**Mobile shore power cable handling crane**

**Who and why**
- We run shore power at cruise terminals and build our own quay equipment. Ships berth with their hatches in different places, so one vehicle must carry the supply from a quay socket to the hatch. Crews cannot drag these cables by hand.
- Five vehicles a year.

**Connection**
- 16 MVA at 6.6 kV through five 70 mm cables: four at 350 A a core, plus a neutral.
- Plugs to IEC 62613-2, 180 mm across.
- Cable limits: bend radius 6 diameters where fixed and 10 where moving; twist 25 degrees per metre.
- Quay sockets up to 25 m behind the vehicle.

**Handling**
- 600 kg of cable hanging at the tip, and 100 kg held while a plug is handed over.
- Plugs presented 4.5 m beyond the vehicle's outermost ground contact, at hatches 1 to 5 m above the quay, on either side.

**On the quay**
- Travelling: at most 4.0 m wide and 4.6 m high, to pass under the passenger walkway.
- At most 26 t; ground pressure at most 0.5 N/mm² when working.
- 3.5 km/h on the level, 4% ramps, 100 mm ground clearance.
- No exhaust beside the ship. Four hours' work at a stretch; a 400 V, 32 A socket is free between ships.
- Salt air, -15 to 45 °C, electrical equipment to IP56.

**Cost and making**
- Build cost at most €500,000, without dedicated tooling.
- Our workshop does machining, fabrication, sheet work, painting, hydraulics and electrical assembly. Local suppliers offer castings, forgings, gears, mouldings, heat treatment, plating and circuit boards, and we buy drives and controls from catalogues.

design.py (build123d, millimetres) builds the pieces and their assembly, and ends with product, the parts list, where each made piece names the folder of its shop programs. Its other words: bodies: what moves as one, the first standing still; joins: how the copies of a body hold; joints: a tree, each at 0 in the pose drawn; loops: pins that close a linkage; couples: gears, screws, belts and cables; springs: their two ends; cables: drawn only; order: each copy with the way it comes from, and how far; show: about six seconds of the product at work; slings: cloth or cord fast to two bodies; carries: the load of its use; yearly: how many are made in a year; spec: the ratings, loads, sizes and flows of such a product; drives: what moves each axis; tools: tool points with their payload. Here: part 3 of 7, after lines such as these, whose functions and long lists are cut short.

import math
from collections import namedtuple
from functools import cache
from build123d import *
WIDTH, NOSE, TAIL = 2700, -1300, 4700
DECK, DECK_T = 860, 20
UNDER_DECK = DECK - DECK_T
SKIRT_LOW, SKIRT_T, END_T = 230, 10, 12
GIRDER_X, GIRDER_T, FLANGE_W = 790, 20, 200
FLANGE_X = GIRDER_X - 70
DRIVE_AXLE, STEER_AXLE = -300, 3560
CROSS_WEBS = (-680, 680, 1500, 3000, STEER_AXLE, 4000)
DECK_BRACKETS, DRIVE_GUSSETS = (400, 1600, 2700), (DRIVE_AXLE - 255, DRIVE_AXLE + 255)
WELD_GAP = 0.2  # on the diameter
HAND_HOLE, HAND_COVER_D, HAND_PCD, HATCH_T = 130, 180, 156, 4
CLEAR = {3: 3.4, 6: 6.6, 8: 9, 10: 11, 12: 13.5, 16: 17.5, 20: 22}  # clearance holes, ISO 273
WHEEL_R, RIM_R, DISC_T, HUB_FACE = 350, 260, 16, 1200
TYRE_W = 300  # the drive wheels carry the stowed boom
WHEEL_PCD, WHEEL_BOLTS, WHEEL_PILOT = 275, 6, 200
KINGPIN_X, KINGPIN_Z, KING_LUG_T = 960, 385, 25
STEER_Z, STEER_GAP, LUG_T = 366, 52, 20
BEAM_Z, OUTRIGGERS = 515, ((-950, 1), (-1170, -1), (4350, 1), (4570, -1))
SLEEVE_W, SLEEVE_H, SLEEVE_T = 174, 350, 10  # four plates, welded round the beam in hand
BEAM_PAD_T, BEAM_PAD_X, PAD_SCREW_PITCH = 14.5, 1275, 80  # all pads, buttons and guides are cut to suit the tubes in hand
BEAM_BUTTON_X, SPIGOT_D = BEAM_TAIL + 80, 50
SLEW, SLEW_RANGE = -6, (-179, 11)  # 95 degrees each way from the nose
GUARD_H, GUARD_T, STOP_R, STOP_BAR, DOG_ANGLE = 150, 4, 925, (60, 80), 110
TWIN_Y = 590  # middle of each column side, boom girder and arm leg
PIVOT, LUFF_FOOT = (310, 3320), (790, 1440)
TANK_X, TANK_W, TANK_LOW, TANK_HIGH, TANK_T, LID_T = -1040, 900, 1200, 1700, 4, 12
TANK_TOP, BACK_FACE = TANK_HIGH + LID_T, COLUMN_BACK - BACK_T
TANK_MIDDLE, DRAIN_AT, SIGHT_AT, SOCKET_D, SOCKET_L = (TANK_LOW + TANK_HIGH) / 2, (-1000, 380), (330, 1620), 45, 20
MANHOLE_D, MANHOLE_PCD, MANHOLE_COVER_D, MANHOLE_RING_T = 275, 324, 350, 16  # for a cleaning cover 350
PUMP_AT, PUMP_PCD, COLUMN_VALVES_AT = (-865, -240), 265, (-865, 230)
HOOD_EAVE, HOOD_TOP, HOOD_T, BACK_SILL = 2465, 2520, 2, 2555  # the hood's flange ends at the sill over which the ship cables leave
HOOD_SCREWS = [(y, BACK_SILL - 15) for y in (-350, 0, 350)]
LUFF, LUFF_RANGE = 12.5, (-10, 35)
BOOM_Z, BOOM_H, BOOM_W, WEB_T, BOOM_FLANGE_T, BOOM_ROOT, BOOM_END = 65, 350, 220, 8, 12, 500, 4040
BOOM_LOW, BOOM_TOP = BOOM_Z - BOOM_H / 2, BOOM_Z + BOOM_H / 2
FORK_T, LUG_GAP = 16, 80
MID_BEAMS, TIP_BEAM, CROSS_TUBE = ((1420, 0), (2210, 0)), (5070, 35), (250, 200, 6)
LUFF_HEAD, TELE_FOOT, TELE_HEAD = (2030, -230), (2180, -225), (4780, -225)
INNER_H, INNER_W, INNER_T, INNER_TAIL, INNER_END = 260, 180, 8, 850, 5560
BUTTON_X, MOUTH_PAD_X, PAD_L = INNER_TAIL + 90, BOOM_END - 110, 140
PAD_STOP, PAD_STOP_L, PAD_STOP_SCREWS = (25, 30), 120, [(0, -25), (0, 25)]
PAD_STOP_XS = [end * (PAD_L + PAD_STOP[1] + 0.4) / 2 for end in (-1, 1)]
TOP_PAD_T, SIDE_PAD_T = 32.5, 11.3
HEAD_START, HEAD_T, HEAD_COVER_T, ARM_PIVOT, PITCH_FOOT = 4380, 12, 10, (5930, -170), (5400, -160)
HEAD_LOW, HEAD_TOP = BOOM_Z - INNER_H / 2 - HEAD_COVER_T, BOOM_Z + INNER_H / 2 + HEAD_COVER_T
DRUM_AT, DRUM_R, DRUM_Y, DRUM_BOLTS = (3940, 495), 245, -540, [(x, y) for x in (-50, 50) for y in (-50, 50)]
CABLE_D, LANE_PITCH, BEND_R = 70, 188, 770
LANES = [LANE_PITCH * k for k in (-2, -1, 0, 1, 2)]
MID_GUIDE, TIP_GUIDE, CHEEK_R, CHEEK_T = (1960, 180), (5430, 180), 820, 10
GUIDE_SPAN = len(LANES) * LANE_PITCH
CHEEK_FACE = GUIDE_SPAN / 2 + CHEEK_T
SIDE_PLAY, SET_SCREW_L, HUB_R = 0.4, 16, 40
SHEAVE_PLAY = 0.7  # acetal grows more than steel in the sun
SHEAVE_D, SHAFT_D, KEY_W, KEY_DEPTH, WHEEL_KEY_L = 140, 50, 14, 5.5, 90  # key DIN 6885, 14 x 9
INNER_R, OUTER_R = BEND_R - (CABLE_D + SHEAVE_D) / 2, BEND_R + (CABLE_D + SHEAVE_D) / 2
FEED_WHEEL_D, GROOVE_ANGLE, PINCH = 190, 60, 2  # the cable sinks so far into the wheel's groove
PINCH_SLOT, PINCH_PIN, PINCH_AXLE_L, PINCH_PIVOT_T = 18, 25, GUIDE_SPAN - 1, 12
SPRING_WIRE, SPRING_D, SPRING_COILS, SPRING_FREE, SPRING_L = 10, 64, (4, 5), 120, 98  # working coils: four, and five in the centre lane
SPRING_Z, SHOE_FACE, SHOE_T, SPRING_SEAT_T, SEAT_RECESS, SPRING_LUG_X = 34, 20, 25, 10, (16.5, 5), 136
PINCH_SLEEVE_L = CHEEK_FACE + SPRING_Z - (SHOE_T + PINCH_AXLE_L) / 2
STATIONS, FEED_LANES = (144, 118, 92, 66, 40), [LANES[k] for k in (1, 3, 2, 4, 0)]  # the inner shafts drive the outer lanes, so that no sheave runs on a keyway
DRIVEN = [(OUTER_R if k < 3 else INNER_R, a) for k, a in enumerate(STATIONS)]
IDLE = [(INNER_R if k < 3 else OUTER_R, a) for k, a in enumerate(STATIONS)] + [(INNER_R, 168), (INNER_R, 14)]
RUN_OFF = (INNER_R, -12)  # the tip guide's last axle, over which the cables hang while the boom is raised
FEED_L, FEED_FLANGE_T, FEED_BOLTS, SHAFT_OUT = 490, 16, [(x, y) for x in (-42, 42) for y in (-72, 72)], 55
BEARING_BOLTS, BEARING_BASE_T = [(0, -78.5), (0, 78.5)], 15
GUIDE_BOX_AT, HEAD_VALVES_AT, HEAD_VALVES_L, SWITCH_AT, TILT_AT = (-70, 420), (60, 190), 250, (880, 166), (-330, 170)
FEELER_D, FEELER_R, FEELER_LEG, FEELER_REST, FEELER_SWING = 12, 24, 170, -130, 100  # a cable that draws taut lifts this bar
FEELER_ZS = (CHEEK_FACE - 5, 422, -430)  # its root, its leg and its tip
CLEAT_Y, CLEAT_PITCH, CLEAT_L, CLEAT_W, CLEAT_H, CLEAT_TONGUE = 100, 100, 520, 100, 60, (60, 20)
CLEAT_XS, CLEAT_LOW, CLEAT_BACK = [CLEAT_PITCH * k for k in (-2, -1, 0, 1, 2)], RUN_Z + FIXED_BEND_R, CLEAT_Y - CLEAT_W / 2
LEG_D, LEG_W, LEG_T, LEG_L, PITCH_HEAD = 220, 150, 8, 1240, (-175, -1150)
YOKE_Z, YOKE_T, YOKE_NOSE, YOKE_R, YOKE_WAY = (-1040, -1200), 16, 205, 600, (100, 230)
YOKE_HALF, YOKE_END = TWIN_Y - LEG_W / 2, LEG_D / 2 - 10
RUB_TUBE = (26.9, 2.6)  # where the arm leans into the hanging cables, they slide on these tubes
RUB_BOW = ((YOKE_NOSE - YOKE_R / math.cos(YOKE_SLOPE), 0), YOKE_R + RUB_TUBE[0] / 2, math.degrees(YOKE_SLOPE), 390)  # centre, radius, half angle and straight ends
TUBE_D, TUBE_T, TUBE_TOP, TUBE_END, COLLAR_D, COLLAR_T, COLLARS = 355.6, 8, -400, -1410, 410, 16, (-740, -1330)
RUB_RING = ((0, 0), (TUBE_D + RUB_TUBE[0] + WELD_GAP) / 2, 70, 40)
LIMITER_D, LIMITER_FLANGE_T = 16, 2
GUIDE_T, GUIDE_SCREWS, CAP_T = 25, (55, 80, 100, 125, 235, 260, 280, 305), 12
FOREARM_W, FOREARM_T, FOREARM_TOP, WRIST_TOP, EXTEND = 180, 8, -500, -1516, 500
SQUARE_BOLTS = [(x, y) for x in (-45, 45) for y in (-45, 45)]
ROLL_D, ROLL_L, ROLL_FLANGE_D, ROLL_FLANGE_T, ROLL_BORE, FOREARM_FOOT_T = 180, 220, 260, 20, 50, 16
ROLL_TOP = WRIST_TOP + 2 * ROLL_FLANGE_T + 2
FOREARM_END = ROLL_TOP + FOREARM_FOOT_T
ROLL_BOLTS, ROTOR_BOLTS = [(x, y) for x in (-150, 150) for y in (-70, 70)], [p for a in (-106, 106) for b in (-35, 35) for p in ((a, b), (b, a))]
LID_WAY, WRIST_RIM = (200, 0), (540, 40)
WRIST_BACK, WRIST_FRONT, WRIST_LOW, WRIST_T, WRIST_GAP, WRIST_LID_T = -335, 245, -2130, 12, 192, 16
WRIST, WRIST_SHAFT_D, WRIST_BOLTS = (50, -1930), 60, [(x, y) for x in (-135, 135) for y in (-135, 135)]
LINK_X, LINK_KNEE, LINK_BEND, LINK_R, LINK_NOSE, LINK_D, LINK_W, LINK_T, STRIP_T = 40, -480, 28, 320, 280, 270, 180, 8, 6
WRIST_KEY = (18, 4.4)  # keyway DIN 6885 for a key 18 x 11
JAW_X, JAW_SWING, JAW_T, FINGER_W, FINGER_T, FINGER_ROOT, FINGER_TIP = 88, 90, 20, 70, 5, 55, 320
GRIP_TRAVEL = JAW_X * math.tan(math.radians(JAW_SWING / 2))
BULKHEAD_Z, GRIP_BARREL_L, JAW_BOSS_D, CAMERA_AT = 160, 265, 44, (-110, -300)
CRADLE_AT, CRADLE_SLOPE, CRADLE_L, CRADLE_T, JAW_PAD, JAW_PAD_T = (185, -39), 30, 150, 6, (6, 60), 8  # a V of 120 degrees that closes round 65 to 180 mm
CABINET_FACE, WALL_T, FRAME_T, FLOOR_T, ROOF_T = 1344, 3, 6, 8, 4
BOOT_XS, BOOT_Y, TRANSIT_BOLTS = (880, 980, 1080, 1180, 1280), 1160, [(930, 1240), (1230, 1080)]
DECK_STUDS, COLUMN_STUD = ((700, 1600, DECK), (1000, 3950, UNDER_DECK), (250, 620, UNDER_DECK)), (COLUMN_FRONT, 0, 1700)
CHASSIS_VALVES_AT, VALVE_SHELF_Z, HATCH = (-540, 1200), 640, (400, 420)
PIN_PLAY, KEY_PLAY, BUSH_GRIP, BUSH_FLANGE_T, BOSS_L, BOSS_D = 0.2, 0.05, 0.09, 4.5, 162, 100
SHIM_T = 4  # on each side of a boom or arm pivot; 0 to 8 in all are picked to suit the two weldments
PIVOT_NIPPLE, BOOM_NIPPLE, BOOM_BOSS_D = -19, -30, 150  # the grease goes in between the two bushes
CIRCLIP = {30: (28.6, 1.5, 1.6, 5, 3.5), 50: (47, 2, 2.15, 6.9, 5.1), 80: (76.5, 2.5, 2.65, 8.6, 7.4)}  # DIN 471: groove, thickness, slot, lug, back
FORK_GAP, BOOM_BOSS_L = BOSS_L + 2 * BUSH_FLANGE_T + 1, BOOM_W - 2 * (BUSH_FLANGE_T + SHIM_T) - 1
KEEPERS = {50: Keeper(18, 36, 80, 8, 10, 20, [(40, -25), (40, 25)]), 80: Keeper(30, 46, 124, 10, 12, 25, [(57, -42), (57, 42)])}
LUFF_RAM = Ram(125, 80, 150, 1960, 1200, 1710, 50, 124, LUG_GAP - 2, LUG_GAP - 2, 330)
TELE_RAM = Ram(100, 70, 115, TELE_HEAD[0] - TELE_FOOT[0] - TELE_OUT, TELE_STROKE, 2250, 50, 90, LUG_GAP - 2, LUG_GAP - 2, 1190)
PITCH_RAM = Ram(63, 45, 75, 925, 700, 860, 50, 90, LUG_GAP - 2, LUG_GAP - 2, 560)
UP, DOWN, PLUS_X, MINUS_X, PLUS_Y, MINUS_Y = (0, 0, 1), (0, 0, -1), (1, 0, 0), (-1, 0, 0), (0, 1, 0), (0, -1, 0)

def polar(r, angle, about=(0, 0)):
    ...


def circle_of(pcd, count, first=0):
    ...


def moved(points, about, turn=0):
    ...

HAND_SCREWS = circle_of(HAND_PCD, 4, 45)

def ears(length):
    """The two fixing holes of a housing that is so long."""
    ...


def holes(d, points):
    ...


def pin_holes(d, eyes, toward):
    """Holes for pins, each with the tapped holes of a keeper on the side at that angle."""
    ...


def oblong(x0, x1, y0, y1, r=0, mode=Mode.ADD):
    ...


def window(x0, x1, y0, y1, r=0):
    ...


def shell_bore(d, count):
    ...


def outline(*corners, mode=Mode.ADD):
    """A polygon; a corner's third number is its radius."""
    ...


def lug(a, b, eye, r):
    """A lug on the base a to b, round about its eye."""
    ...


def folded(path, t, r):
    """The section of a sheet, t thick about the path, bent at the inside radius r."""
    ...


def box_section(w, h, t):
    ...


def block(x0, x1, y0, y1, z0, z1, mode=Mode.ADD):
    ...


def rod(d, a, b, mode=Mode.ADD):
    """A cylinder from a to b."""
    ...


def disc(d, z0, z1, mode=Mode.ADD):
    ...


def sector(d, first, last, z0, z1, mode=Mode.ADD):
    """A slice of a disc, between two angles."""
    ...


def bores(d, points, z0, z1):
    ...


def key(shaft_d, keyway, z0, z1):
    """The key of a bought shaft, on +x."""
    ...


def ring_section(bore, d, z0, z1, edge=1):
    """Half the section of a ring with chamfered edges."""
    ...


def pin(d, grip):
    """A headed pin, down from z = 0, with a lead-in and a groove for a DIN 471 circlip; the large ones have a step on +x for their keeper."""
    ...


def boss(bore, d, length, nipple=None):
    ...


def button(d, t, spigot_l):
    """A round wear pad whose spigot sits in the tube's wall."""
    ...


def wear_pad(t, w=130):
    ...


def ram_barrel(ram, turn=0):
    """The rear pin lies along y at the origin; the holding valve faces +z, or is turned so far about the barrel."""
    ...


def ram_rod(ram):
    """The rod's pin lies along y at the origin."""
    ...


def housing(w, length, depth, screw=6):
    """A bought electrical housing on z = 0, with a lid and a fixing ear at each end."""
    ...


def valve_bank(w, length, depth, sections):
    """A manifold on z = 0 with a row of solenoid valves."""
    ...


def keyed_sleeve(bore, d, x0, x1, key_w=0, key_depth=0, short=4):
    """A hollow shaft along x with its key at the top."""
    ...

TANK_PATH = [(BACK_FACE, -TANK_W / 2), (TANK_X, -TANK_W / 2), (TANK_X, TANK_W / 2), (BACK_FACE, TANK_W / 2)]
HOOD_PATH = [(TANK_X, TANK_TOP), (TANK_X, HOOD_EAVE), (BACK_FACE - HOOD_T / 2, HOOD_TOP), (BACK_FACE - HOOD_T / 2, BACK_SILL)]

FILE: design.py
def make_tank_wall():
    with BuildPart() as wall:
        with BuildSketch(Plane.XY.offset(TANK_LOW)):
            folded(TANK_PATH, TANK_T, 6)
        extrude(amount=TANK_HIGH - TANK_LOW)
        for d, (y, z) in ((MANHOLE_D, (0, TANK_MIDDLE)), (24, SIGHT_AT)):
            rod(d, (TANK_X - TANK_T, y, z), (TANK_X + TANK_T, y, z), Mode.SUBTRACT)
    return wall.part


def make_tank_floor():
    with BuildPart() as floor:
        with BuildSketch():
            oblong(TANK_X - 6, BACK_FACE, -TANK_W / 2 - 6, TANK_W / 2 + 6)
            holes(24, [DRAIN_AT])
        extrude(amount=FLOOR_T / 2, both=True)
    return floor.part


def make_tank_lid():
    with BuildPart() as lid:
        with BuildSketch():
            oblong(TANK_X - 6, BACK_FACE, -TANK_W / 2 - 6, TANK_W / 2 + 6)
            holes(222, [PUMP_AT])
            holes(12, moved(circle_of(PUMP_PCD, 4, 45), PUMP_AT))
            holes(10, moved(ears(304), COLUMN_VALVES_AT))
            holes(50, [COLUMN_VALVES_AT])  # return oil
        extrude(amount=LID_T / 2, both=True)
    return lid.part


def make_tank_ring():
    with BuildPart() as ring:
        with BuildSketch():
            Circle(MANHOLE_COVER_D / 2 + 5)
            holes(MANHOLE_D, [(0, 0)])
            holes(10, circle_of(MANHOLE_PCD, 6))
        extrude(amount=MANHOLE_RING_T / 2, both=True)
    return ring.part


def make_cleaning_cover():
    with BuildPart() as cover:
        with BuildSketch(Plane.XZ):
            outline((0, 22), (125, 22, 10), (137, 0), (MANHOLE_COVER_D / 2, 0), (MANHOLE_COVER_D / 2, 10), (142, 10), (128, 28, 12), (0, 28))
        revolve(axis=Axis.Z)
        bores(CLEAR[10], circle_of(MANHOLE_PCD, 6), 0, 10)
    return cover.part


def make_tank_socket():
    with BuildPart() as part:
        Cylinder(SOCKET_D / 2, SOCKET_L)
        Cylinder(12, SOCKET_L, mode=Mode.SUBTRACT)
    return part.part


def screw_plug(glass):
    with BuildPart() as part:
        with BuildSketch(Plane.XY.offset(4)):
            RegularPolygon(13.5, 6, major_radius=False)
        extrude(amount=8)
        disc(32, 0, 4)
        disc(24, -14, 0)
        if glass:
            disc(glass, 8, 12, Mode.SUBTRACT)
    return part.part


def make_drain_plug():
    return screw_plug(0)


def make_sight_glass():
    return screw_plug(18)


def make_pump_unit():
    with BuildPart() as unit:
        with BuildSketch():
            Circle(150)  # flange IEC 132 B5
            holes(CLEAR[12], circle_of(PUMP_PCD, 4, 45))
        extrude(amount=28)
        with BuildSketch(Plane.XY.offset(28)):
            Circle(98)
            with PolarLocations(104, 24):
                Rectangle(20, 5)
        extrude(amount=300)
        disc(226, 328, 440)
        block(-60, 60, 90, 180, 150, 270)
        disc(220, -130, 0)
        block(-75, 75, -75, 75, -320, -130)
        disc(70, -420, -320)
        rod(30, (134, 0, 28), (134, 0, 60))  # pressure port
    return unit.part


def make_column_valves():
    return valve_bank(240, 300, 220, 3)


def make_junction_box():
    return housing(190, 240, 130)


def make_work_lamp():
    return housing(70, 70, 110)


def make_pump_hood():
    with BuildPart() as hood:
        with BuildSketch():
            folded(HOOD_PATH, HOOD_T, 3)
        extrude(amount=TANK_W / 2 + HOOD_T / 2, both=True)
        for y, z in HOOD_SCREWS:
            rod(CLEAR[8], (BACK_FACE, z, y), (BACK_FACE - 10, z, y), Mode.SUBTRACT)
        with BuildSketch(Plane.YZ.offset(TANK_X)):
            with Locations((2150, 0)):
                with GridLocations(40, 260, 8, 3):
                    SlotOverall(200, 12, rotation=90)  # vents
        extrude(amount=HOOD_T, both=True, mode=Mode.SUBTRACT)
    return hood.part


def make_hood_side():
    with BuildPart() as side:
        with BuildSketch():
            outline((TANK_X + 1, TANK_TOP), (BACK_FACE - 1, TANK_TOP), (BACK_FACE - 1, HOOD_TOP - 1.6), (TANK_X + 1, HOOD_EAVE - 1, 4))
        extrude(amount=HOOD_T / 2, both=True)
    return side.part


# ---------------------------------------------------------------- boom


def make_luff_barrel():
    return ram_barrel(LUFF_RAM)


def make_luff_rod():
    return ram_rod(LUFF_RAM)


def fabric_sleeve(line):
    """A sleeve of 1.5 mm fabric round z, outside the line."""
    with BuildPart() as part:
        with BuildSketch(Plane.XZ):
            outline(*line, *[(r + 1.5, z) for r, z in reversed(line)])
        revolve(axis=Axis.Z)
    return part.part


LUFF_TOP = moved([LUFF_HEAD], PIVOT, LUFF)[0]
BELLOWS_L = math.dist(LUFF_FOOT, LUFF_TOP) - LUFF_RAM.front - 135


def make_luff_bellows():
    tube, shaft, pleats = LUFF_RAM.tube / 2, LUFF_RAM.rod / 2, 32
    return fabric_sleeve([(tube, -15), (tube, 2), *[(64 - 10 * (k % 2), k * BELLOWS_L / pleats) for k in range(1, pleats)], (shaft, BELLOWS_L), (shaft, BELLOWS_L + 20)])


def make_boom_web():
    with BuildPart() as web:
        with BuildSketch():
            oblong(BOOM_ROOT, BOOM_END, BOOM_LOW + BOOM_FLANGE_T, BOOM_TOP - BOOM_FLANGE_T)
            holes(CLEAR[8], [(MOUTH_PAD_X + s * PAD_SCREW_PITCH / 2, BOOM_Z) for s in (-1, 1)])
        extrude(amount=WEB_T / 2, both=True)
    return web.part


def make_boom_flange():
    with BuildPart() as flange:
        with BuildSketch():
            oblong(BOOM_ROOT, BOOM_END, -BOOM_W / 2, BOOM_W / 2)
            holes(CLEAR[8], [(MOUTH_PAD_X + s * PAD_SCREW_PITCH / 2, 0) for s in (-1, 1)])
            holes(CLEAR[12], [p for x in PAD_STOP_XS for p in moved(PAD_STOP_SCREWS, (MOUTH_PAD_X + x, 0))])
        extrude(amount=BOOM_FLANGE_T / 2, both=True)
    return flange.part


def make_boom_end_plate():
    with BuildPart() as end:
        with BuildSketch():
            oblong(-BOOM_W / 2, BOOM_W / 2, BOOM_LOW, BOOM_TOP)
            holes(12, [(0, BOOM_LOW + 30)])  # drain
        extrude(amount=WEB_T / 2, both=True)
    return end.part


def make_boom_fork():
    with BuildPart() as fork:
        with BuildSketch():
            outline((-105, -120, 80), (20, -265, 60), (890, -215, 60), (885, 180, 30), (40, 220, 80), (-105, 90, 80))
            pin_holes(80, [(0, 0)], 180)
        extrude(amount=FORK_T / 2, both=True)
    return fork.part


def make_boom_lug():
    with BuildPart() as part:
        with BuildSketch():
            outline((LUFF_HEAD[0] - 190, BOOM_LOW), (LUFF_HEAD[0] - 40, LUFF_HEAD[1] - 70, 70), (TELE_FOOT[0] + 35, LUFF_HEAD[1] - 70, 70), (TELE_FOOT[0] + 150, BOOM_LOW))
            pin_holes(50, [LUFF_HEAD, TELE_FOOT], 90)
        extrude(amount=LUG_T / 2, both=True)
    return part.part


def make_cross_beam():
    with BuildPart() as beam:
        with BuildSketch():
            box_section(*CROSS_TUBE)
        extrude(amount=GUIDE_SPAN / 2, both=True)
    return beam.part


def make_inner_boom():
    with BuildPart() as boom:
        with BuildSketch(Plane.YZ.offset(INNER_TAIL)):
            box_section(INNER_W, INNER_H, INNER_T)
        extrude(amount=INNER_END - INNER_TAIL)
        bores(SPIGOT_D, [(BUTTON_X, 0)], -INNER_H, INNER_H)
        rod(SPIGOT_D, (BUTTON_X, -INNER_W, 0), (BUTTON_X, INNER_W, 0), Mode.SUBTRACT)
    return boom.part


def make_boom_pad():
    return wear_pad(TOP_PAD_T, INNER_W - 10)


def make_pad_stop():
    """Takes a pad's drag, so that the pad's own screws only keep it from falling out."""
    h, w = PAD_STOP
    with BuildPart() as stop:
        Box(w, PAD_STOP_L, h)
        bores(12, PAD_STOP_SCREWS, -h / 2, h / 2)
    return stop.part


def make_boom_side_pad():
    return wear_pad(SIDE_PAD_T)


def make_boom_button():
    return button(INNER_W - 10, TOP_PAD_T, INNER_T - 1)


def make_boom_side_button():
    return button(120, SIDE_PAD_T, INNER_T - 1)


def make_telescope_barrel():
    return ram_barrel(TELE_RAM)


def make_telescope_rod():
    return ram_rod(TELE_RAM)


def make_head_plate():
    x, z = ARM_PIVOT
    with BuildPart() as part:
        with BuildSketch():
            outline((HEAD_START, HEAD_LOW), (INNER_END + 30, HEAD_LOW, 40), (x + 115, z - 185, 115), (x + 95, 30, 100), (x + 45, HEAD_TOP, 40), (HEAD_START, HEAD_TOP))
            pin_holes(50, [ARM_PIVOT], 180)
        extrude(amount=HEAD_T / 2, both=True)
    return part.part


def make_head_cover():
    with BuildPart() as cover:
        with BuildSketch():
            oblong(HEAD_START, INNER_END, -INNER_W / 2, INNER_W / 2)
        extrude(amount=HEAD_COVER_T / 2, both=True)
    return cover.part


def make_head_packer():
    with BuildPart() as packer:
        with BuildSketch():
            oblong(TIP_GUIDE[0] - 700, TIP_GUIDE[0] + 380, HEAD_LOW + 10, HEAD_TOP - 10, 10)
        extrude(amount=4, both=True)
    return packer.part


def eye_lug(drop, half):
    with BuildPart() as part:
        with BuildSketch():
            lug((-half, drop), (half, drop), (0, 0), 55)
            pin_holes(50, [(0, 0)], 90)
        extrude(amount=LUG_T / 2, both=True)
    return part.part


def make_telescope_lug():
    return eye_lug(HEAD_LOW - TELE_HEAD[1], 120)


def make_pitch_lug():
    return eye_lug(HEAD_LOW - PITCH_FOOT[1], 130)


def make_drum_bracket():
    with BuildPart() as bracket:
        with BuildSketch():
            lug((-170, BOOM_TOP - DRUM_AT[1]), (90, BOOM_TOP - DRUM_AT[1]), (0, 0), 95)
            holes(CLEAR[10], DRUM_BOLTS)
            holes(50, [(0, 0)])
        extrude(amount=END_T / 2, both=True)
    return bracket.part


def make_umbilical_reel_hub():
    with BuildPart() as hub:
        disc(180, 0, 18)
        disc(60, 18, 172)
        disc(140, 172, 230)
        fillet(hub.edges().group_by(Axis.Z)[-1], 12)
        bores(10, DRUM_BOLTS, 0, 18)
    return hub.part


def make_umbilical_reel_drum():
    with BuildPart() as drum:
        with BuildSketch(Plane.XZ):
            outline((30.1, 19), (DRUM_R, 19), (DRUM_R, 25), (150, 25), (150, 165), (DRUM_R, 165), (DRUM_R, 171), (30.1, 171))
        revolve(axis=Axis.Z)
    return drum.part


# ---------------------------------------------------------------- cable guides


def cheek(low, tip):
    with BuildPart() as part:
        with BuildSketch():
            Circle(CHEEK_R)
            window(-2 * CHEEK_R, 2 * CHEEK_R, -2 * CHEEK_R, low)
            with Locations(*[polar(OUTER_R, a) for a in STATIONS[:3]]):
                Circle(108)
            for a in STATIONS[3:]:
                with Locations(Rot(0, 0, a)):
                    with Locations((OUTER_R - 20, 0)):
                        RectangleRounded(160, 110, 10)
                    oblong(OUTER_R, OUTER_R + SPRING_LUG_X + LUG_T + 8, -35, 35, 8)
            with Locations(polar(*SWITCH_AT)):
                Circle(90)
            if tip:
                holes(CLEAR[16], [polar(*RUN_OFF)])
                holes(10, moved(ears(HEAD_VALVES_L + 4), HEAD_VALVES_AT, 90))
                holes(110, [HEAD_VALVES_AT])  # hoses of the arm
            else:
                holes(6, moved(ears(70), TILT_AT, 90))
            holes(CLEAR[16], [polar(*p) for p in IDLE[len(DRIVEN):]])
            for r, a in IDLE[:len(DRIVEN)]:
                with Locations(polar(r, a)):
                    SlotCenterToCenter(PINCH_SLOT, PINCH_PIN + 0.4, rotation=a, mode=Mode.SUBTRACT)
            for r, a in DRIVEN:  # motor on the near cheek, bearing on the far one
                holes(SHAFT_D + 16, [polar(r, a)])
                holes(8, moved(FEED_BOLTS, polar(r, a), a))
                holes(10, moved(BEARING_BOLTS, polar(r, a), a))
            holes(6, moved(ears(240), GUIDE_BOX_AT, 90) + moved(ears(100), polar(*SWITCH_AT)))
            holes(48, [polar(*SWITCH_AT)])
        extrude(amount=CHEEK_T / 2, both=True)
    return part.part


def make_middle_cheek():
    return cheek(BOOM_LOW - MID_GUIDE[1], False)


def make_tip_cheek():
    return cheek(HEAD_LOW - TIP_GUIDE[1], True)


def axle(length):
    with BuildPart() as part:
        Cylinder(SHAFT_D / 2, length)
        for end in (-1, 1):
            disc(16, end * length / 2, end * (length / 2 - 32), Mode.SUBTRACT)
    return part.part


def make_guide_axle():
    return axle(GUIDE_SPAN)


def make_pinch_axle():
    return axle(PINCH_AXLE_L)


def make_pinch_pivot():
    """Fills the cheek's slot at the end about which the axle rocks."""
    with BuildPart() as pivot:
        with BuildSketch():
            SlotCenterToCenter(PINCH_SLOT, PINCH_PIN - 0.2)
            holes(16.5, [(0, 0)])
        extrude(amount=PINCH_PIVOT_T / 2, both=True)
    return pivot.part


def make_pinch_sleeve():
    with BuildPart() as sleeve:
        Cylinder(PINCH_PIN / 2, PINCH_SLEEVE_L)
        Cylinder(8.5, PINCH_SLEEVE_L, mode=Mode.SUBTRACT)
    return sleeve.part


def make_spring_shoe():
    with BuildPart() as shoe:
        with BuildSketch():
            oblong(-SHOE_FACE, SHOE_FACE, -SPRING_D / 2 - 5, SPRING_D / 2 + 5, 4)
            oblong(0, SHOE_FACE + 16, -17, 17, 4)  # goes into the spring
            holes(CLEAR[16], [(0, 0)])
        extrude(amount=SHOE_T / 2, both=True)
    return shoe.part


def pinch_spring():
    with BuildPart() as spring:
        disc(SPRING_D, 0, SPRING_L)
        disc(SPRING_D - 2 * SPRING_WIRE, 0, SPRING_L, Mode.SUBTRACT)
    return spring.part


def make_pinch_spring():
    return pinch_spring()


def make_centre_pinch_spring():
    return pinch_spring()


def make_spring_seat():
    spigot, r = SPRING_D / 2 - SPRING_WIRE - 0.5, SPRING_D / 2
    with BuildPart() as seat:
        with BuildSketch(Plane.XZ):
            outline((0, -10), (spigot - 1, -10), (spigot, -9), (spigot, 0), (r, 0), (r, SPRING_SEAT_T - 1), (r - 1, SPRING_SEAT_T), (0, SPRING_SEAT_T))
        revolve(axis=Axis.Z)
        disc(SEAT_RECESS[0], SPRING_SEAT_T - SEAT_RECESS[1], SPRING_SEAT_T, Mode.SUBTRACT)  # for the jack screw's tip
    return seat.part


def make_spring_lug():
    with BuildPart() as part:
        with BuildSketch():
            lug((-28, -SPRING_Z), (28, -SPRING_Z), (0, 0), 22)
            holes(16, [(0, 0)])
        extrude(amount=LUG_T / 2, both=True)
    return part.part


def make_shaft_collar():
    with BuildPart() as ring:
        add(boss(SHAFT_D + 0.04, 2 * HUB_R, 18))
        rod(10, (0, 0, 0), (HUB_R + 1, 0, 0), Mode.SUBTRACT)
    return ring.part


def feed_shaft(keyways):
    """Each keyway runs from one end of the shaft to the x that is given."""
    end = CHEEK_FACE + SHAFT_OUT
    with BuildPart() as shaft:
        rod(SHAFT_D, (-end, 0, 0), (end, 0, 0))
        with BuildSketch(Plane.XY.offset(SHAFT_D / 2)):
            for closed, open_end in keyways:
                with Locations((open_end, 0)):
                    SlotCenterToCenter(2 * abs(closed - open_end), KEY_W)
        extrude(amount=-KEY_DEPTH, mode=Mode.SUBTRACT)
    return shaft.part


OUTER_KEYWAYS = [(LANES[3] + WHEEL_KEY_L / 2 + 1, -CHEEK_FACE - SHAFT_OUT)]
INNER_KEYWAYS = [(LANES[0] + WHEEL_KEY_L / 2 + 1, -CHEEK_FACE - SHAFT_OUT), (CHEEK_FACE + 2, CHEEK_FACE + SHAFT_OUT)]


def make_feed_shaft():
    return feed_shaft(OUTER_KEYWAYS)


def make_inner_feed_shaft():
    return feed_shaft(INNER_KEYWAYS)


def make_sheave():
    half, root, rim, r = (LANE_PITCH - SHEAVE_PLAY) / 2, SHEAVE_D / 2, SHEAVE_D / 2 + 18, SHAFT_D / 2 + 0.25
    with BuildPart() as sheave:
        with BuildSketch(Plane.XZ):
            outline((r + 1, -half), (r + 9, -half), (r + 9, 2 - half), (rim, 2 - half), (rim, 8 - half), (root, -36), (root, 36), (rim, half - 8), (rim, half - 2), (r + 9, half - 2), (r + 9, half), (r + 1, half), (r, half - 1), (r, 1 - half))
        revolve(axis=Axis.Z)
    return sheave.part


def make_feed_wheel():
    with BuildPart() as wheel:
        add(keyed_sleeve(SHAFT_D, 2 * HUB_R, (SIDE_PLAY - LANE_PITCH) / 2, (LANE_PITCH - SIDE_PLAY) / 2, KEY_W, KEY_DEPTH, (LANE_PITCH - WHEEL_KEY_L) / 2))
        rod(10, (78, 0, -HUB_R - 1), (78, 0, -10), Mode.SUBTRACT)
    return wheel.part


def make_feed_tyre():
    half = math.radians(GROOVE_ANGLE / 2)
    rim, root, apex = FEED_WHEEL_D / 2, 62, BEND_R - INNER_R - CABLE_D / 2 / math.sin(half) + PINCH
    top, low = ((r - apex) * math.tan(half) for r in (rim, root))
    with BuildPart() as tyre:
        with BuildSketch():
            outline((-60, HUB_R), (60, HUB_R), (60, rim), (top, rim), (low, root, 6), (-low, root, 6), (-top, rim), (-60, rim))
        revolve(axis=Axis.X)
    return tyre.part


def make_set_screw():
    with BuildPart() as screw:
        disc(10, 0, -SET_SCREW_L)
        with BuildSketch():
            RegularPolygon(2.5, 6, major_radius=False)
        extrude(amount=-6, mode=Mode.SUBTRACT)
    return screw.part


def make_feed_motor():
    with BuildPart() as motor:
        with BuildSketch():
            RectangleRounded(116, 172, 14)
            holes(CLEAR[8], FEED_BOLTS)
        extrude(amount=FEED_FLANGE_T)
        disc(110, FEED_FLANGE_T, 90)
        with BuildSketch(Plane.XY.offset(90)):
            oblong(-55, 100, -54, 54, 8)
        extrude(amount=FEED_L - 90)
        rod(30, (-55, 0, 130), (-72, 0, 130))  # keyed socket for the hybrid cable
        disc(SHAFT_D + 20.2, 0, SHAFT_OUT + 5.3, Mode.SUBTRACT)
    return motor.part


def make_feed_motor_output():
    return keyed_sleeve(SHAFT_D, SHAFT_D + 20, -CHEEK_FACE - SHAFT_OUT - 5, -CHEEK_FACE - 0.8, KEY_W, KEY_DEPTH)


def make_flange_bearing():
    with BuildPart() as part:
        with BuildSketch():
            for x, y in BEARING_BOLTS:
                lug((-56, 0), (56, 0), (x, y), 17)
            holes(12, BEARING_BOLTS)
        extrude(amount=BEARING_BASE_T)
        disc(115, 0, 36)
        disc(SHAFT_D + 12.2, 0, 36, Mode.SUBTRACT)
    return part.part


def make_flange_bearing_ring():
    with BuildPart() as ring:
        disc(SHAFT_D + 12, 1, 37)
        disc(2 * HUB_R, 36.3, 54)
        disc(SHAFT_D + 0.04, 0, 54, Mode.SUBTRACT)
        rod(10, (0, 0, 45), (HUB_R, 0, 45), Mode.SUBTRACT)
    return ring.part


def make_tension_switch():
    with BuildPart() as switch:
        add(housing(110, 100, 200))
        disc(36.2, 0, 30.2, Mode.SUBTRACT)
        sector(46, FEELER_REST - FEELER_SWING - 15, FEELER_REST + 15, 0, 20.2, Mode.SUBTRACT)  # the shaft's travel
    return switch.part


def make_switch_shaft():
    with BuildPart() as shaft:
        disc(36, -32, 30)
        sector(45.6, -15, 15, 10, 20)
        disc(FEELER_D + 0.1, -32, FEELER_ZS[0] - CHEEK_FACE, Mode.SUBTRACT)
        rod(10, (0, 0, -22), (20, 0, -22), Mode.SUBTRACT)
    return shaft.part


def make_feeler_bar():
    root, leg, tip = FEELER_ZS
    with BuildPart() as bar:
        with BuildLine(Plane.XZ) as path:
            FilletPolyline((0, root), (0, leg), (FEELER_LEG, leg), (FEELER_LEG, tip), radius=FEELER_R)
        with BuildSketch(Plane.XY.offset(root)):
            Circle(FEELER_D / 2)
        sweep(path=path.wire())
    return bar.part


def make_inclinometer():
    return housing(60, 70, 40)


def make_head_valves():
    return valve_bank(170, HEAD_VALVES_L, 150, 5)


# ---------------------------------------------------------------- handling arm


def make_arm_pin():
    return pin(50, INNER_W + 2 * HEAD_T)


def make_leg_plate():
    with BuildPart() as part:
        with BuildSketch():
            Circle(LEG_D / 2)
            oblong(-LEG_D / 2, LEG_D / 2, -LEG_L, 0)
            holes(BOSS_D + WELD_GAP, [(0, 0)])
        extrude(amount=LEG_T / 2, both=True)
    return part.part


def make_leg_strip():
    with BuildPart() as strip:
        with BuildSketch():
            oblong(LEG_T - LEG_W / 2, LEG_W / 2 - LEG_T, -LEG_L, -70)
        extrude(amount=LEG_T / 2, both=True)
    return strip.part


def make_leg_lug():
    return eye_lug(-PITCH_HEAD[0] - LEG_D / 2, 85)


def make_yoke_plate():
    with BuildPart() as yoke:
        with BuildSketch():
            outline((-YOKE_END, -YOKE_HALF), (YOKE_END, -YOKE_HALF), (YOKE_NOSE, 0, YOKE_R), (YOKE_END, YOKE_HALF), (-YOKE_END, YOKE_HALF), (-235, 0, YOKE_R))
            shell_bore(TUBE_D, 8)
            holes(6, moved(ears(40), CAMERA_AT))
            holes(40, [YOKE_WAY])  # the grip's hoses, behind the rub tube
        extrude(amount=YOKE_T / 2, both=True)
    return yoke.part


def bent_tube(centre, r, angle, straight):
    """An arc about +x, with a straight length at each end."""
    with BuildPart() as tube:
        with BuildLine() as path:
            CenterArc(centre, r, -angle, 2 * angle)
            for end in (-1, 1):
                PolarLine(polar(r, end * angle, centre), straight, end * (angle + 90))
        with BuildSketch(Plane.XZ):
            with Locations((centre[0] + r, 0)):
                Circle(RUB_TUBE[0] / 2)
                Circle(RUB_TUBE[0] / 2 - RUB_TUBE[1], mode=Mode.SUBTRACT)
        sweep(path=path.wire())
    return tube.part


def make_rub_tube():
    return bent_tube(*RUB_BOW)


def make_rub_ring():
    return bent_tube(*RUB_RING)


def make_camera():
    with BuildPart() as camera:
        with BuildSketch():
            RectangleRounded(30, 80, 5)
            holes(CLEAR[6], ears(40))
        extrude(amount=8)
        block(-250, 12, -12, 12, 0, 20)
        rod(70, (-250, 0, 30), (-250, 0, -70))
    return camera.part


def make_arm_sleeve():
    with BuildPart() as sleeve:
        disc(TUBE_D, TUBE_END, TUBE_TOP)
        disc(TUBE_D - 2 * TUBE_T, TUBE_END, TUBE_TOP, Mode.SUBTRACT)
    return sleeve.part


def make_sleeve_cap():
    with BuildPart() as cap:
        with BuildSketch():
            Circle(TUBE_D / 2)
            holes(61, [(0, 0)])
            holes(10, SQUARE_BOLTS)
        extrude(amount=CAP_T / 2, both=True)
    return cap.part


def collar(tapped_at):
    with BuildPart() as part:
        with BuildSketch():
            Circle(COLLAR_D / 2 + 5)
            shell_bore(TUBE_D, 8)
            if tapped_at:
                holes(10, tapped_at)
        extrude(amount=COLLAR_T / 2, both=True)
    return part.part


GUIDE_HOLES = [polar(194, a) for a in GUIDE_SCREWS]


def make_sleeve_collar():
    return collar([])


def make_sleeve_flange():
    return collar(GUIDE_HOLES)


def make_forearm_guide():
    with BuildPart() as guide:
        with BuildSketch():
            Circle(COLLAR_D / 2 + 5)
            RectangleRounded(FOREARM_W + 1, FOREARM_W + 1, 14, mode=Mode.SUBTRACT)
            holes(LIMITER_D, GUIDE_HOLES)
        extrude(amount=GUIDE_T)
    return guide.part


def make_forearm_slider():
    with BuildPart() as slider:
        with BuildSketch():
            Circle(TUBE_D / 2 - TUBE_T - 0.6)
            holes(70, [(0, 0)])
            holes(LIMITER_D, SQUARE_BOLTS)
        extrude(amount=GUIDE_T)
    return slider.part


def make_limiter():
    """Takes a bolt's force past the acetal."""
    with BuildPart() as sleeve:
        disc(28, 0, LIMITER_FLANGE_T)
        disc(LIMITER_D - 0.2, 0, -GUIDE_T)
        disc(CLEAR[10], LIMITER_FLANGE_T, -GUIDE_T, Mode.SUBTRACT)
    return sleeve.part


def make_forearm():
    with BuildPart() as tube:
        with BuildSketch(Plane.XY.offset(FOREARM_END)):
            box_section(FOREARM_W, FOREARM_W, FOREARM_T)
        extrude(amount=FOREARM_TOP - FOREARM_END)
    return tube.part


def make_forearm_foot():
    with BuildPart() as foot:
        with BuildSketch():
            Circle(ROLL_FLANGE_D / 2)
            holes(CLEAR[20], [(0, 0)])
            holes(CLEAR[12], ROTOR_BOLTS)
        extrude(amount=FOREARM_FOOT_T / 2, both=True)
    return foot.part


def make_roll_drive():
    """It hangs through the wrist's lid, which lies at z = 0."""
    with BuildPart() as drive:
        with BuildSketch():
            RectangleRounded(330, 200, 15)
            holes(CLEAR[12], ROLL_BOLTS)
        extrude(amount=ROLL_FLANGE_T)
        with BuildSketch(Plane.XZ):
            ring_section(0.5 * ROLL_D, ROLL_D, -ROLL_L, 1)
        revolve(axis=Axis.Z)
        disc(120.2, 10 - ROLL_L, ROLL_FLANGE_T, Mode.SUBTRACT)
    return drive.part


def make_roll_rotor():
    top = ROLL_TOP - WRIST_TOP
    with BuildPart() as rotor:
        disc(ROLL_FLANGE_D, top - ROLL_FLANGE_T, top)
        disc(120, 10.1 - ROLL_L, top)
        disc(ROLL_BORE, -ROLL_L, top, Mode.SUBTRACT)
        bores(12, ROTOR_BOLTS, top - ROLL_FLANGE_T, top)
    return rotor.part


def make_forearm_cap():
    with BuildPart() as cap:
        with BuildSketch():
            RectangleRounded(FOREARM_W - 8, FOREARM_W - 8, 14)
            holes(70, [(0, 0)])
            holes(10, SQUARE_BOLTS)
        extrude(amount=CAP_T / 2, both=True)
    return cap.part


def make_extension_barrel():
    with BuildPart() as barrel:
        with BuildSketch():
            RectangleRounded(116, 116, 10)
            holes(CLEAR[10], SQUARE_BOLTS)
        extrude(amount=18)
        disc(60, -700, 60)
        disc(50, -640, -95, Mode.SUBTRACT)
        disc(30.2, -700, -640, Mode.SUBTRACT)
    return barrel.part


def make_extension_rod():
    piston = TUBE_TOP + CAP_T - 100 - FOREARM_END
    with BuildPart() as part:
        disc(20, -42, 0)
        disc(30, 0, piston)
        disc(49.8, piston - 30, piston)
    return part.part


def make_rod_nut():
    with BuildPart() as nut:
        with BuildSketch():
            RegularPolygon(15, 6, major_radius=False)
        extrude(amount=18)
        disc(28, 18, 24)
        disc(20, 0, 24, Mode.SUBTRACT)
    return nut.part


def make_pitch_barrel():
    return ram_barrel(PITCH_RAM)


def make_pitch_rod():
    return ram_rod(PITCH_RAM)


def make_pitch_boot():
    tube = PITCH_RAM.tube / 2
    return fabric_sleeve([(tube, -135), (tube, -120), *[(58 - 9 * (k % 2), 15 * k - 110) for k in range(7)], (tube + 4, 0), (PITCH_RAM.rod / 2 + 1, 12)])


def make_wrist_lid():
    with BuildPart() as lid:
        with BuildSketch():
            oblong(WRIST_BACK, WRIST_FRONT, -WRIST_GAP / 2 - WRIST_T - 8, WRIST_GAP / 2 + WRIST_T + 8, 6)
            holes(ROLL_D + 1, [(0, 0)])
            holes(12, ROLL_BOLTS)
            holes(40, [LID_WAY])  # the grip's hoses
        extrude(amount=WRIST_LID_T / 2, both=True)
    return lid.part


def make_wrist_plate():
    with BuildPart() as part:
        with BuildSketch():
            outline((WRIST_BACK, WRIST_TOP - WRIST_LID_T), (WRIST_BACK, WRIST_LOW, 20), (WRIST_FRONT, WRIST_LOW, 20), (WRIST_FRONT, WRIST_TOP - WRIST_LID_T))
            holes(WRIST_SHAFT_D + 12, [WRIST])
            holes(12, moved(WRIST_BOLTS, WRIST))
            holes(10, moved(BEARING_BOLTS, WRIST))
        extrude(amount=WRIST_T / 2, both=True)
    return part.part


def make_wrist_wall():
    with BuildPart() as wall:
        with BuildSketch():
            oblong(-WRIST_GAP / 2, WRIST_GAP / 2, WRIST[1] + 215, WRIST_TOP - WRIST_LID_T)
        extrude(amount=LEG_T / 2, both=True)
    return wall.part


def make_wrist_rim():
    with BuildPart() as rim:
        with BuildSketch():
            RectangleRounded(*WRIST_RIM, 6)
        extrude(amount=WRIST_T / 2, both=True)
    return rim.part


def make_wrist_drive():
    with BuildPart() as drive:
        with BuildSketch():
            RectangleRounded(320, 320, 20)
            holes(CLEAR[12], WRIST_BOLTS)
        extrude(amount=18)
        disc(320, 18, 85)
        fillet(drive.edges().group_by(Axis.Z)[-1], 14)
        disc(130, 85, 105)
        rod(100, (-215, -150, 52), (-215, 170, 52))  # worm
        block(-215, -130, -95, 95, 10, 80)
        block(-262, -168, 170, 330, 5, 99)  # motor
        rod(30, (-215, 330, 52), (-215, 345, 52))  # coupling for its hoses and encoder lead
        disc(WRIST_SHAFT_D + 0.2, 0, 70, Mode.SUBTRACT)
    return drive.part


def make_wrist_shaft():
    near = WRIST_GAP / 2 + WRIST_T
    with BuildPart() as shaft:
        disc(WRIST_SHAFT_D - 0.02, -WRIST_GAP / 2, near + 69.7)
        disc(SHAFT_D, -near - SHAFT_OUT, -WRIST_GAP / 2)
        key(WRIST_SHAFT_D, WRIST_KEY, -80, 80)
    return shaft.part

def make_link_hub():
    with BuildPart() as hub:
        add(boss(WRIST_SHAFT_D, 110, WRIST_GAP - 2))
        block(0, WRIST_SHAFT_D / 2 + WRIST_KEY[1], -WRIST_KEY[0] / 2, WRIST_KEY[0] / 2, -WRIST_GAP, WRIST_GAP, Mode.SUBTRACT)
    return hub.part


def link_path(across, top, end):
    """A line along the bent link, so far toward its front, from a height to a distance past the jaw pivots."""
    knee = (LINK_X + across, LINK_KNEE - across * math.tan(math.radians(LINK_BEND / 2)))
    return [(LINK_X + across, top), knee, polar(across, -LINK_BEND, polar(LINK_NOSE + end, -90 - LINK_BEND, (LINK_X, LINK_KNEE)))]


FRONT_STRIP, BACK_STRIP = (link_path(s * (LINK_D - STRIP_T) / 2, -60, -75) for s in (1, -1))
JAW_PIVOTS = [link_path(s * JAW_X, 0, 0)[-1] for s in (1, -1)]


def make_link_plate():
    front, back = link_path(LINK_D / 2, 110, 45), link_path(-LINK_D / 2, 110, 45)
    with BuildPart() as part:
        with BuildSketch():
            outline((*front[0], 110), (*front[1], LINK_R + LINK_D / 2), (*front[2], 40), (*back[2], 40), (*back[1], LINK_R - LINK_D / 2), (*back[0], 90))
            holes(110 + WELD_GAP, [(0, 0)])
            holes(30, JAW_PIVOTS)
        extrude(amount=LINK_T / 2, both=True)
    return part.part


def make_link_front():
    with BuildPart() as strip:
        with BuildSketch():
            folded(FRONT_STRIP, STRIP_T, LINK_R + LINK_D / 2 - STRIP_T)
        extrude(amount=LINK_W / 2 - LINK_T, both=True)
    return strip.part


def make_link_back():
    with BuildPart() as strip:
        with BuildSketch():
            folded(BACK_STRIP, STRIP_T, LINK_R - LINK_D / 2)
        extrude(amount=LINK_W / 2 - LINK_T, both=True)
    return strip.part


def make_link_bulkhead():
    with BuildPart() as part:
        with BuildSketch():
            Rectangle(LINK_D - 2 * STRIP_T, LINK_W - 2 * LINK_T)
            holes(51, [(0, 0)])
            holes(10, SQUARE_BOLTS)
        extrude(amount=CAP_T / 2, both=True)
    return part.part


def make_grip_barrel():
    with BuildPart() as barrel:
        with BuildSketch():
            RectangleRounded(116, 116, 10)
            holes(CLEAR[10], SQUARE_BOLTS)
        extrude(amount=-18)
        disc(50, 0, GRIP_BARREL_L)
        disc(40, 30, GRIP_BARREL_L - 25, Mode.SUBTRACT)
        disc(25.2, -18, 30, Mode.SUBTRACT)
    return barrel.part


def make_grip_rod():
    piston = BULKHEAD_Z + GRIP_TRAVEL + 33
    with BuildPart() as part:
        rod(52, (0, 1 - FINGER_W / 2, 0), (0, FINGER_W / 2 - 1, 0))
        disc(25, 0, piston)
        disc(39.8, piston, piston + 28)
        rod(30, (0, -FINGER_W, 0), (0, FINGER_W, 0), Mode.SUBTRACT)
    return part.part


def make_jaw_lever():
    tail, reach = 180 + JAW_SWING / 2, math.hypot(JAW_X, GRIP_TRAVEL)
    with BuildPart() as lever:
        with BuildSketch():
            Circle(44)
            oblong(0, 170, 4 - FINGER_W / 2, FINGER_W / 2 - 4)
            with Locations(polar((reach + 27) / 2, tail)):
                RectangleRounded(reach + 27, 66, 25, rotation=tail)
            with Locations(polar((JAW_X + reach) / 2, tail)):
                SlotCenterToCenter(reach - JAW_X + 2, 30.2, rotation=tail, mode=Mode.SUBTRACT)
            holes(JAW_BOSS_D + WELD_GAP, [(0, 0)])
        extrude(amount=JAW_T / 2, both=True)
    return lever.part


def make_jaw_boss():
    return boss(30, JAW_BOSS_D, LINK_W - 2 * LINK_T - 2)


def make_jaw_finger():
    with BuildPart() as finger:
        with BuildSketch(Plane.YZ.offset(FINGER_ROOT)):
            box_section(FINGER_W, FINGER_W, FINGER_T)
        extrude(amount=FINGER_TIP - FINGER_ROOT)
    return finger.part


def cradle_line(off, length):
    """The V, so far off the cradle's back."""
    apex = (CRADLE_AT[0], CRADLE_AT[1] - off / math.cos(math.radians(CRADLE_SLOPE)))
    return [polar(length, 180 + CRADLE_SLOPE, apex), apex, polar(length, -CRADLE_SLOPE, apex)]


CRADLE_PATH = cradle_line(CRADLE_T / 2, 64)


def make_jaw_cradle():
    with BuildPart() as cradle:
        with BuildSketch():
            folded(CRADLE_PATH, CRADLE_T, CRADLE_T)
        extrude(amount=CRADLE_L / 2, both=True)
    return cradle.part


def make_cradle_wedge():
    notch = cradle_line(0, 60)
    with BuildPart() as wedge:
        with BuildSketch():
            outline(*notch, (notch[-1][0] + 6, -FINGER_W / 2), (notch[0][0] - 6, -FINGER_W / 2))
        extrude(amount=LINK_T / 2, both=True)
    return wedge.part


def make_jaw_pad():
    with BuildPart() as pad:
        with BuildSketch():
            oblong(*JAW_PAD, -CRADLE_L / 2, CRADLE_L / 2, 5)
        extrude(amount=JAW_PAD_T / 2, both=True)
    return pad.part


def make_jaw_pin():
    return pin(30, LINK_W)


def make_grip_pin():
    return pin(30, FINGER_W + 2 * JAW_T)


# ---------------------------------------------------------------- where each copy goes, and in which order

PLACES, BODIES, JOINS, JOINTS, SPRINGS, LOOPS, DRIVES, BOLTS = {}, {"chassis": []}, [], [], [], [], [], set()
ON_YZ, FLIP, HALF_TURN = Location(Plane.YZ), Rot(180, 0, 0), Rot(0, 0, 180)


def xz(y):
    """A drawing plane across y, whose normal points to -y."""
    return Pos(0, y, 0) * Rot(90, 0, 0)


def yz(x):
    return Pos(x, 0, 0) * ON_YZ


def facing(side):
    return Rot(0, 0, 0 if side > 0 else 180)


def upright(side):
    return Location() if side > 0 else FLIP


def from_outside(side, eye, toward):
    """The frame of a pin at an eye of the side view: its head looks outward, and its keeper lies at that angle."""
    return xz(side * TWIN_Y) * Pos(*eye) * Rot(0, 0, toward) * upright(-side)


def spot(frame, point=(0, 0, 0)):
    return [round(v, 3) + 0 for v in (frame * Pos(*point)).position]


def heading(frame, way):
    return [round(v, 6) + 0 for v in (frame * Pos(*way)).position - frame.position]


class Kit:
    """Pieces of one body, placed in one frame; the steps say how each comes in."""

    def __init__(self, body, frame=Location(), steps=None):
        self.body, self.frame, self.steps = body, frame, [] if steps is None else steps

    def at(self, frame=Location(), body=None):
        return Kit(body or self.body, self.frame * frame, self.steps)

    def aside(self, frame=Location(), body=None):
        return Kit(body or self.body, self.frame * frame)

    def place(self, piece, at=Location()):
        PLACES.setdefault(piece, []).append(self.frame * at)
        BODIES.setdefault(self.body, []).append(f"{piece}-{len(PLACES[piece])}")
        return BODIES[self.body][-1]

    def step(self, copies, way, travel, before=None):
        move = {"from": heading(self.frame, way), "travel": travel}
        if before:
            move = {"path": [heading(self.frame, before), heading(self.frame, Vector(way) * travel)]}
        self.steps.append({"put": copies, **move})

    def put(self, piece, at=Location(), way=UP, travel=300, before=None, **joins):
        copy = self.place(piece, at)
        self.step([copy], way, travel, before)
        for kind, others in joins.items():
            JOINS.extend([copy, other, kind] for other in ([others] if isinstance(others, str) else others))
        return copy

    def take(self, kit, name, way=UP, travel=1000, before=None):
        self.steps.append({"group": name, "steps": kit.steps})
        self.step(["@" + name], way, travel, before)

    def bolt(self, d, length, points, z=0, way=1, singly=False, then=None):
        """Hexagon bolts whose heads bear at z and look along it, or against it; then gives the way on from each."""
        BOLTS.add((d, length))
        bolts = [self.place(f"Bolt M{d}x{length}, thread lock", Pos(x, y, z) * upright(way)) for x, y in points]
        if then:
            for bolt, point in zip(bolts, points):
                self.step([bolt], then(*point), 1, before=(0, 0, way * (length + 5)))
        else:
            for batch in [[b] for b in bolts] if singly else [bolts]:
                self.step(batch, (0, 0, way), length + 5)

    def nuts(self, d, points, z=0, way=1, then=None):
        nuts = [self.place(f"Nut M{d}", Pos(x, y, z) * upright(way)) for x, y in points]
        if then:
            for nut, point in zip(nuts, points):
                self.step([nut], then(*point), 1, before=(0, 0, way * 2 * d))
        else:
            self.step(nuts, (0, 0, way), 2 * d)

    def pin(self, piece, at, d, grip, beside=None, then=None):
        """A pin whose middle is at the frame, with its keeper on +x and its circlip."""
        kit = self.at(at * Pos(0, 0, grip / 2))
        if beside:
            kit.put(piece, way=beside, travel=180, before=(0, 0, grip + 30))
        else:
            kit.put(piece, travel=grip + 30)
        if d in KEEPERS:
            k = KEEPERS[d]
            kit.put("Boom pin keeper" if d == 80 else "Pin keeper", Pos(0, 0, k.t / 2), travel=30)
            kit.bolt(k.screw, k.screw_l, k.screws, k.t, then=then)
        kit.put(f"Circlip {d}", Pos(0, 0, -grip - 0.55 - CIRCLIP[d][1]), DOWN, 25)

    def shims(self, piece, at, gap, way):
        """One inside each cheek of a fork."""
        self.at(at).step([self.at(at).place(piece, Pos(0, 0, end * (gap - SHIM_T) / 2)) for end in (-1, 1)], way, 300)

    def set_screw(self, shaft_d, z):
        self.put("Set screw", Pos(shaft_d / 2 + SET_SCREW_L, 0, z) * Rot(0, 90, 0), PLUS_X, 20)

    def flange_bearing(self, body):
        self.unit("Flange bearing", "Flange bearing ring", body, travel=80)
        self.bolt(10, 25, BEARING_BOLTS, BEARING_BASE_T)
        self.at(body=body).set_screw(SHAFT_D, 45)

    def bushes(self, piece, at, length, seat, d=BOSS_D, nipple=PIVOT_NIPPLE):
        for end in (-1, 1):
            self.at(at * upright(end)).put(piece, Pos(0, 0, length / 2), travel=80, press=seat)
        self.at(at * Pos(0, d / 2, nipple) * Rot(-90, 0, 0)).put("Grease nipple", travel=20)

    def hand_hole_covers(self, points, z, then=lambda x, y: UP):
        for p in points:
            self.put("Hand hole cover", Pos(*p, z + HATCH_T / 2), then(*p), 1, before=(0, 0, 50))
            self.bolt(8, 16, moved(HAND_SCREWS, p), z + HATCH_T, then=then)

    def earth(self, at, on):
        self.at(at).put("Earth stud", travel=40, weld=on)

    def unit(self, fixed, moving, body, at=Location(), moving_at=None, way=UP, travel=300):
        """The two parts of a bought unit."""
        pair = [self.place(fixed, at), self.at(body=body).place(moving, moving_at or at)]
        self.step(pair, way, travel)
        return pair

    def joint(self, moves, kind="hinge", axis=UP, at=Location(), span=None, name=None, **words):
        JOINTS.append({"name": name or moves, "type": kind, "on": self.body, "moves": moves, "at": spot(self.frame * at), "axis": heading(self.frame * at, axis), **({"range": list(span)} if span else {}), **words})

    def loop(self, other, at, axis=UP, **words):
        LOOPS.append({"between": [self.body, other], "at": spot(self.frame * at), "axis": heading(self.frame * at, axis), **words})


def drive(joint, by, rated, peak, speed, brake=True):
    """A cylinder's holding valve and a self-locking worm count as brakes."""
    DRIVES.append({"joint": joint, "by": by, "rated": rated, "peak": peak, "speed": speed, "brake": brake})


def swinging_ram(kit, name, ram, foot, length, far_body, swing, way, travel, boot=None):
    """A cylinder pinned at both ends; foot is its barrel's frame."""
    barrel, rod_body, head = kit.at(body=f"{name} barrel"), f"{name} rod", foot * Pos(length, 0, 0)
    piece = name.split()[-1].capitalize()
    pair = barrel.unit(f"{piece} barrel", f"{piece} rod", rod_body, foot, head, way, travel)
    if boot:
        sleeve = barrel.place(boot, foot * Pos(ram.front, 0, 0) * Rot(0, 90, 0))
        kit.steps.append({"put": [sleeve], "in_place": "opened"})
        JOINS.extend([sleeve, end, "tie"] for end in (pair if "bellows" in boot else pair[:1]))
    kit.joint(barrel.body, axis=PLUS_Y, at=foot, span=swing)
    barrel.joint(rod_body, "slide", PLUS_X, foot * Pos(ram.front, 0, 0), (ram.closed - length, ram.closed + ram.stroke - length))
    kit.at(body=rod_body).loop(far_body, head, PLUS_Y)
    return pair


def weld_chassis(kit):
    flanges = {1: kit.put("Girder flange", Pos(FLANGE_X, 0, SKIRT_LOW + GIRDER_T / 2))}
    webs = {1: kit.put("Girder web", yz(GIRDER_X), weld=flanges[1])}
    crosses = [kit.put("Cable web" if CLEAT_Y < y < BOOT_Y else "Cross web", xz(y), travel=700, weld=[webs[1], flanges[1]]) for y in CROSS_WEBS]
    cleat_web = kit.put("Cleat web", xz(CLEAT_BACK - GIRDER_T / 2), travel=700, weld=[webs[1], flanges[1]])
    webs[-1] = kit.put("Girder web", yz(-GIRDER_X), MINUS_X, weld=[*crosses, cleat_web])
    flanges[-1] = kit.put("Girder flange", Pos(-FLANGE_X, 0, SKIRT_LOW + GIRDER_T / 2) * Rot(0, 180, 0), DOWN, weld=[webs[-1], *crosses, cleat_web])
    floors, sleeves = [], []
    for n, (y, s) in enumerate(OUTRIGGERS, 1):
        box = kit.aside(Pos(0, y, BEAM_Z) * facing(s))
        floors.append(box.put("Sleeve plate", Pos(0, 0, (SLEEVE_T - SLEEVE_H) / 2)))
        sides = [box.put("Outrigger sleeve", xz(k * (SLEEVE_W - SLEEVE_T) / 2), weld=floors[-1]) for k in (-1, 1)]
        top = box.put("Sleeve plate", Pos(0, 0, (SLEEVE_H - SLEEVE_T) / 2), weld=sides)
        kit.take(box, f"sleeve {n}", (s, 0, 0), WIDTH)
        JOINS.extend([plate, web, "weld"] for plate in (floors[-1], top, *sides) for web in webs.values())
        for x, end, plate in ((BEAM_PAD_X, 1, top), (BEAM_BUTTON_X, -1, floors[-1])):
            kit.at(Pos(s * x, y, BEAM_Z) * upright(end)).put("Sleeve saddle", ON_YZ, weld=[plate, *sides])
        sleeves += [floors[-1], top, *sides]
    under_deck = [*webs.values(), *crosses]
    for s, skirt_name in ((1, "Right skirt"), (-1, "Left skirt")):
        side, axle = kit.at(facing(s)), kit.at(Pos(s * KINGPIN_X, STEER_AXLE, 0) * facing(s))
        brackets = [side.put("Deck bracket", xz(s * y), PLUS_X, weld=webs[s]) for y in DECK_BRACKETS]
        under_deck += [side.put("Drive gusset", xz(s * y), PLUS_X, weld=[webs[s], flanges[s]]) for y in DRIVE_GUSSETS]
        lugs = [axle.put("Kingpin lug", Pos(0, 0, KINGPIN_Z + k * (FORK_GAP + KING_LUG_T) / 2), PLUS_X, weld=webs[s]) for k in (-1, 1)]
        under_deck += brackets + [axle.put("Axle gusset", xz(y), PLUS_X, weld=[webs[s], lugs[1]]) for y in (-60, 60)]
        under_deck.append(kit.put(skirt_name, yz(s * (WIDTH - SKIRT_T) / 2), (s, 0, 0), weld=brackets + sleeves))
    for k in (-1, 1):
        kit.put("Steering lug", Pos(0, STEER_AXLE, STEER_Z + k * (STEER_GAP + LUG_T) / 2), PLUS_Y, 100, weld=crosses[CROSS_WEBS.index(STEER_AXLE)])
    kit.put("Valve shelf", Pos(*CHASSIS_VALVES_AT, VALVE_SHELF_Z - END_T / 2), weld=[webs[-1], crosses[2]])
    skirts = [c for c in under_deck if "skirt" in c]
    under_deck += [kit.put("End plate", xz(y), way, weld=[*webs.values(), *skirts]) for y, way in ((NOSE + END_T / 2, MINUS_Y), (TAIL - END_T / 2, PLUS_Y))]
    for k in (1, 3):
        kit.put("Tow lug", yz(0) * Pos(OUTRIGGERS[k][0], BEAM_Z - SLEEVE_H / 2), DOWN, weld=floors[k])
    deck = kit.put("Deck plate", Pos(0, 0, DECK - DECK_T / 2), weld=under_deck)
    kit.put("Slew seat", RING_PHASE * Pos(0, 0, DECK), weld=deck)
    for s in (-1, 1):
        kit.put("Tail lug", yz(s * (GUIDE_SPAN + CHEEK_T) / 2), weld=deck)
    for at in DECK_STUDS:
        kit.earth(Pos(*at) * upright(at[2] - UNDER_DECK), deck)
    for end, past in zip(SLEW_RANGE, (-6, 6)):
        kit.put("Slew stop", Rot(0, 0, SLEW + DOG_ANGLE + end + past) * Pos(STOP_R, 0, DECK), weld=deck)


def fit_wheel(kit):
    kit.step([kit.place("Rim"), kit.place("Tyre")], UP, TYRE_W + 60)
    kit.bolt(20, 45, circle_of(WHEEL_PCD, WHEEL_BOLTS), DISC_T)
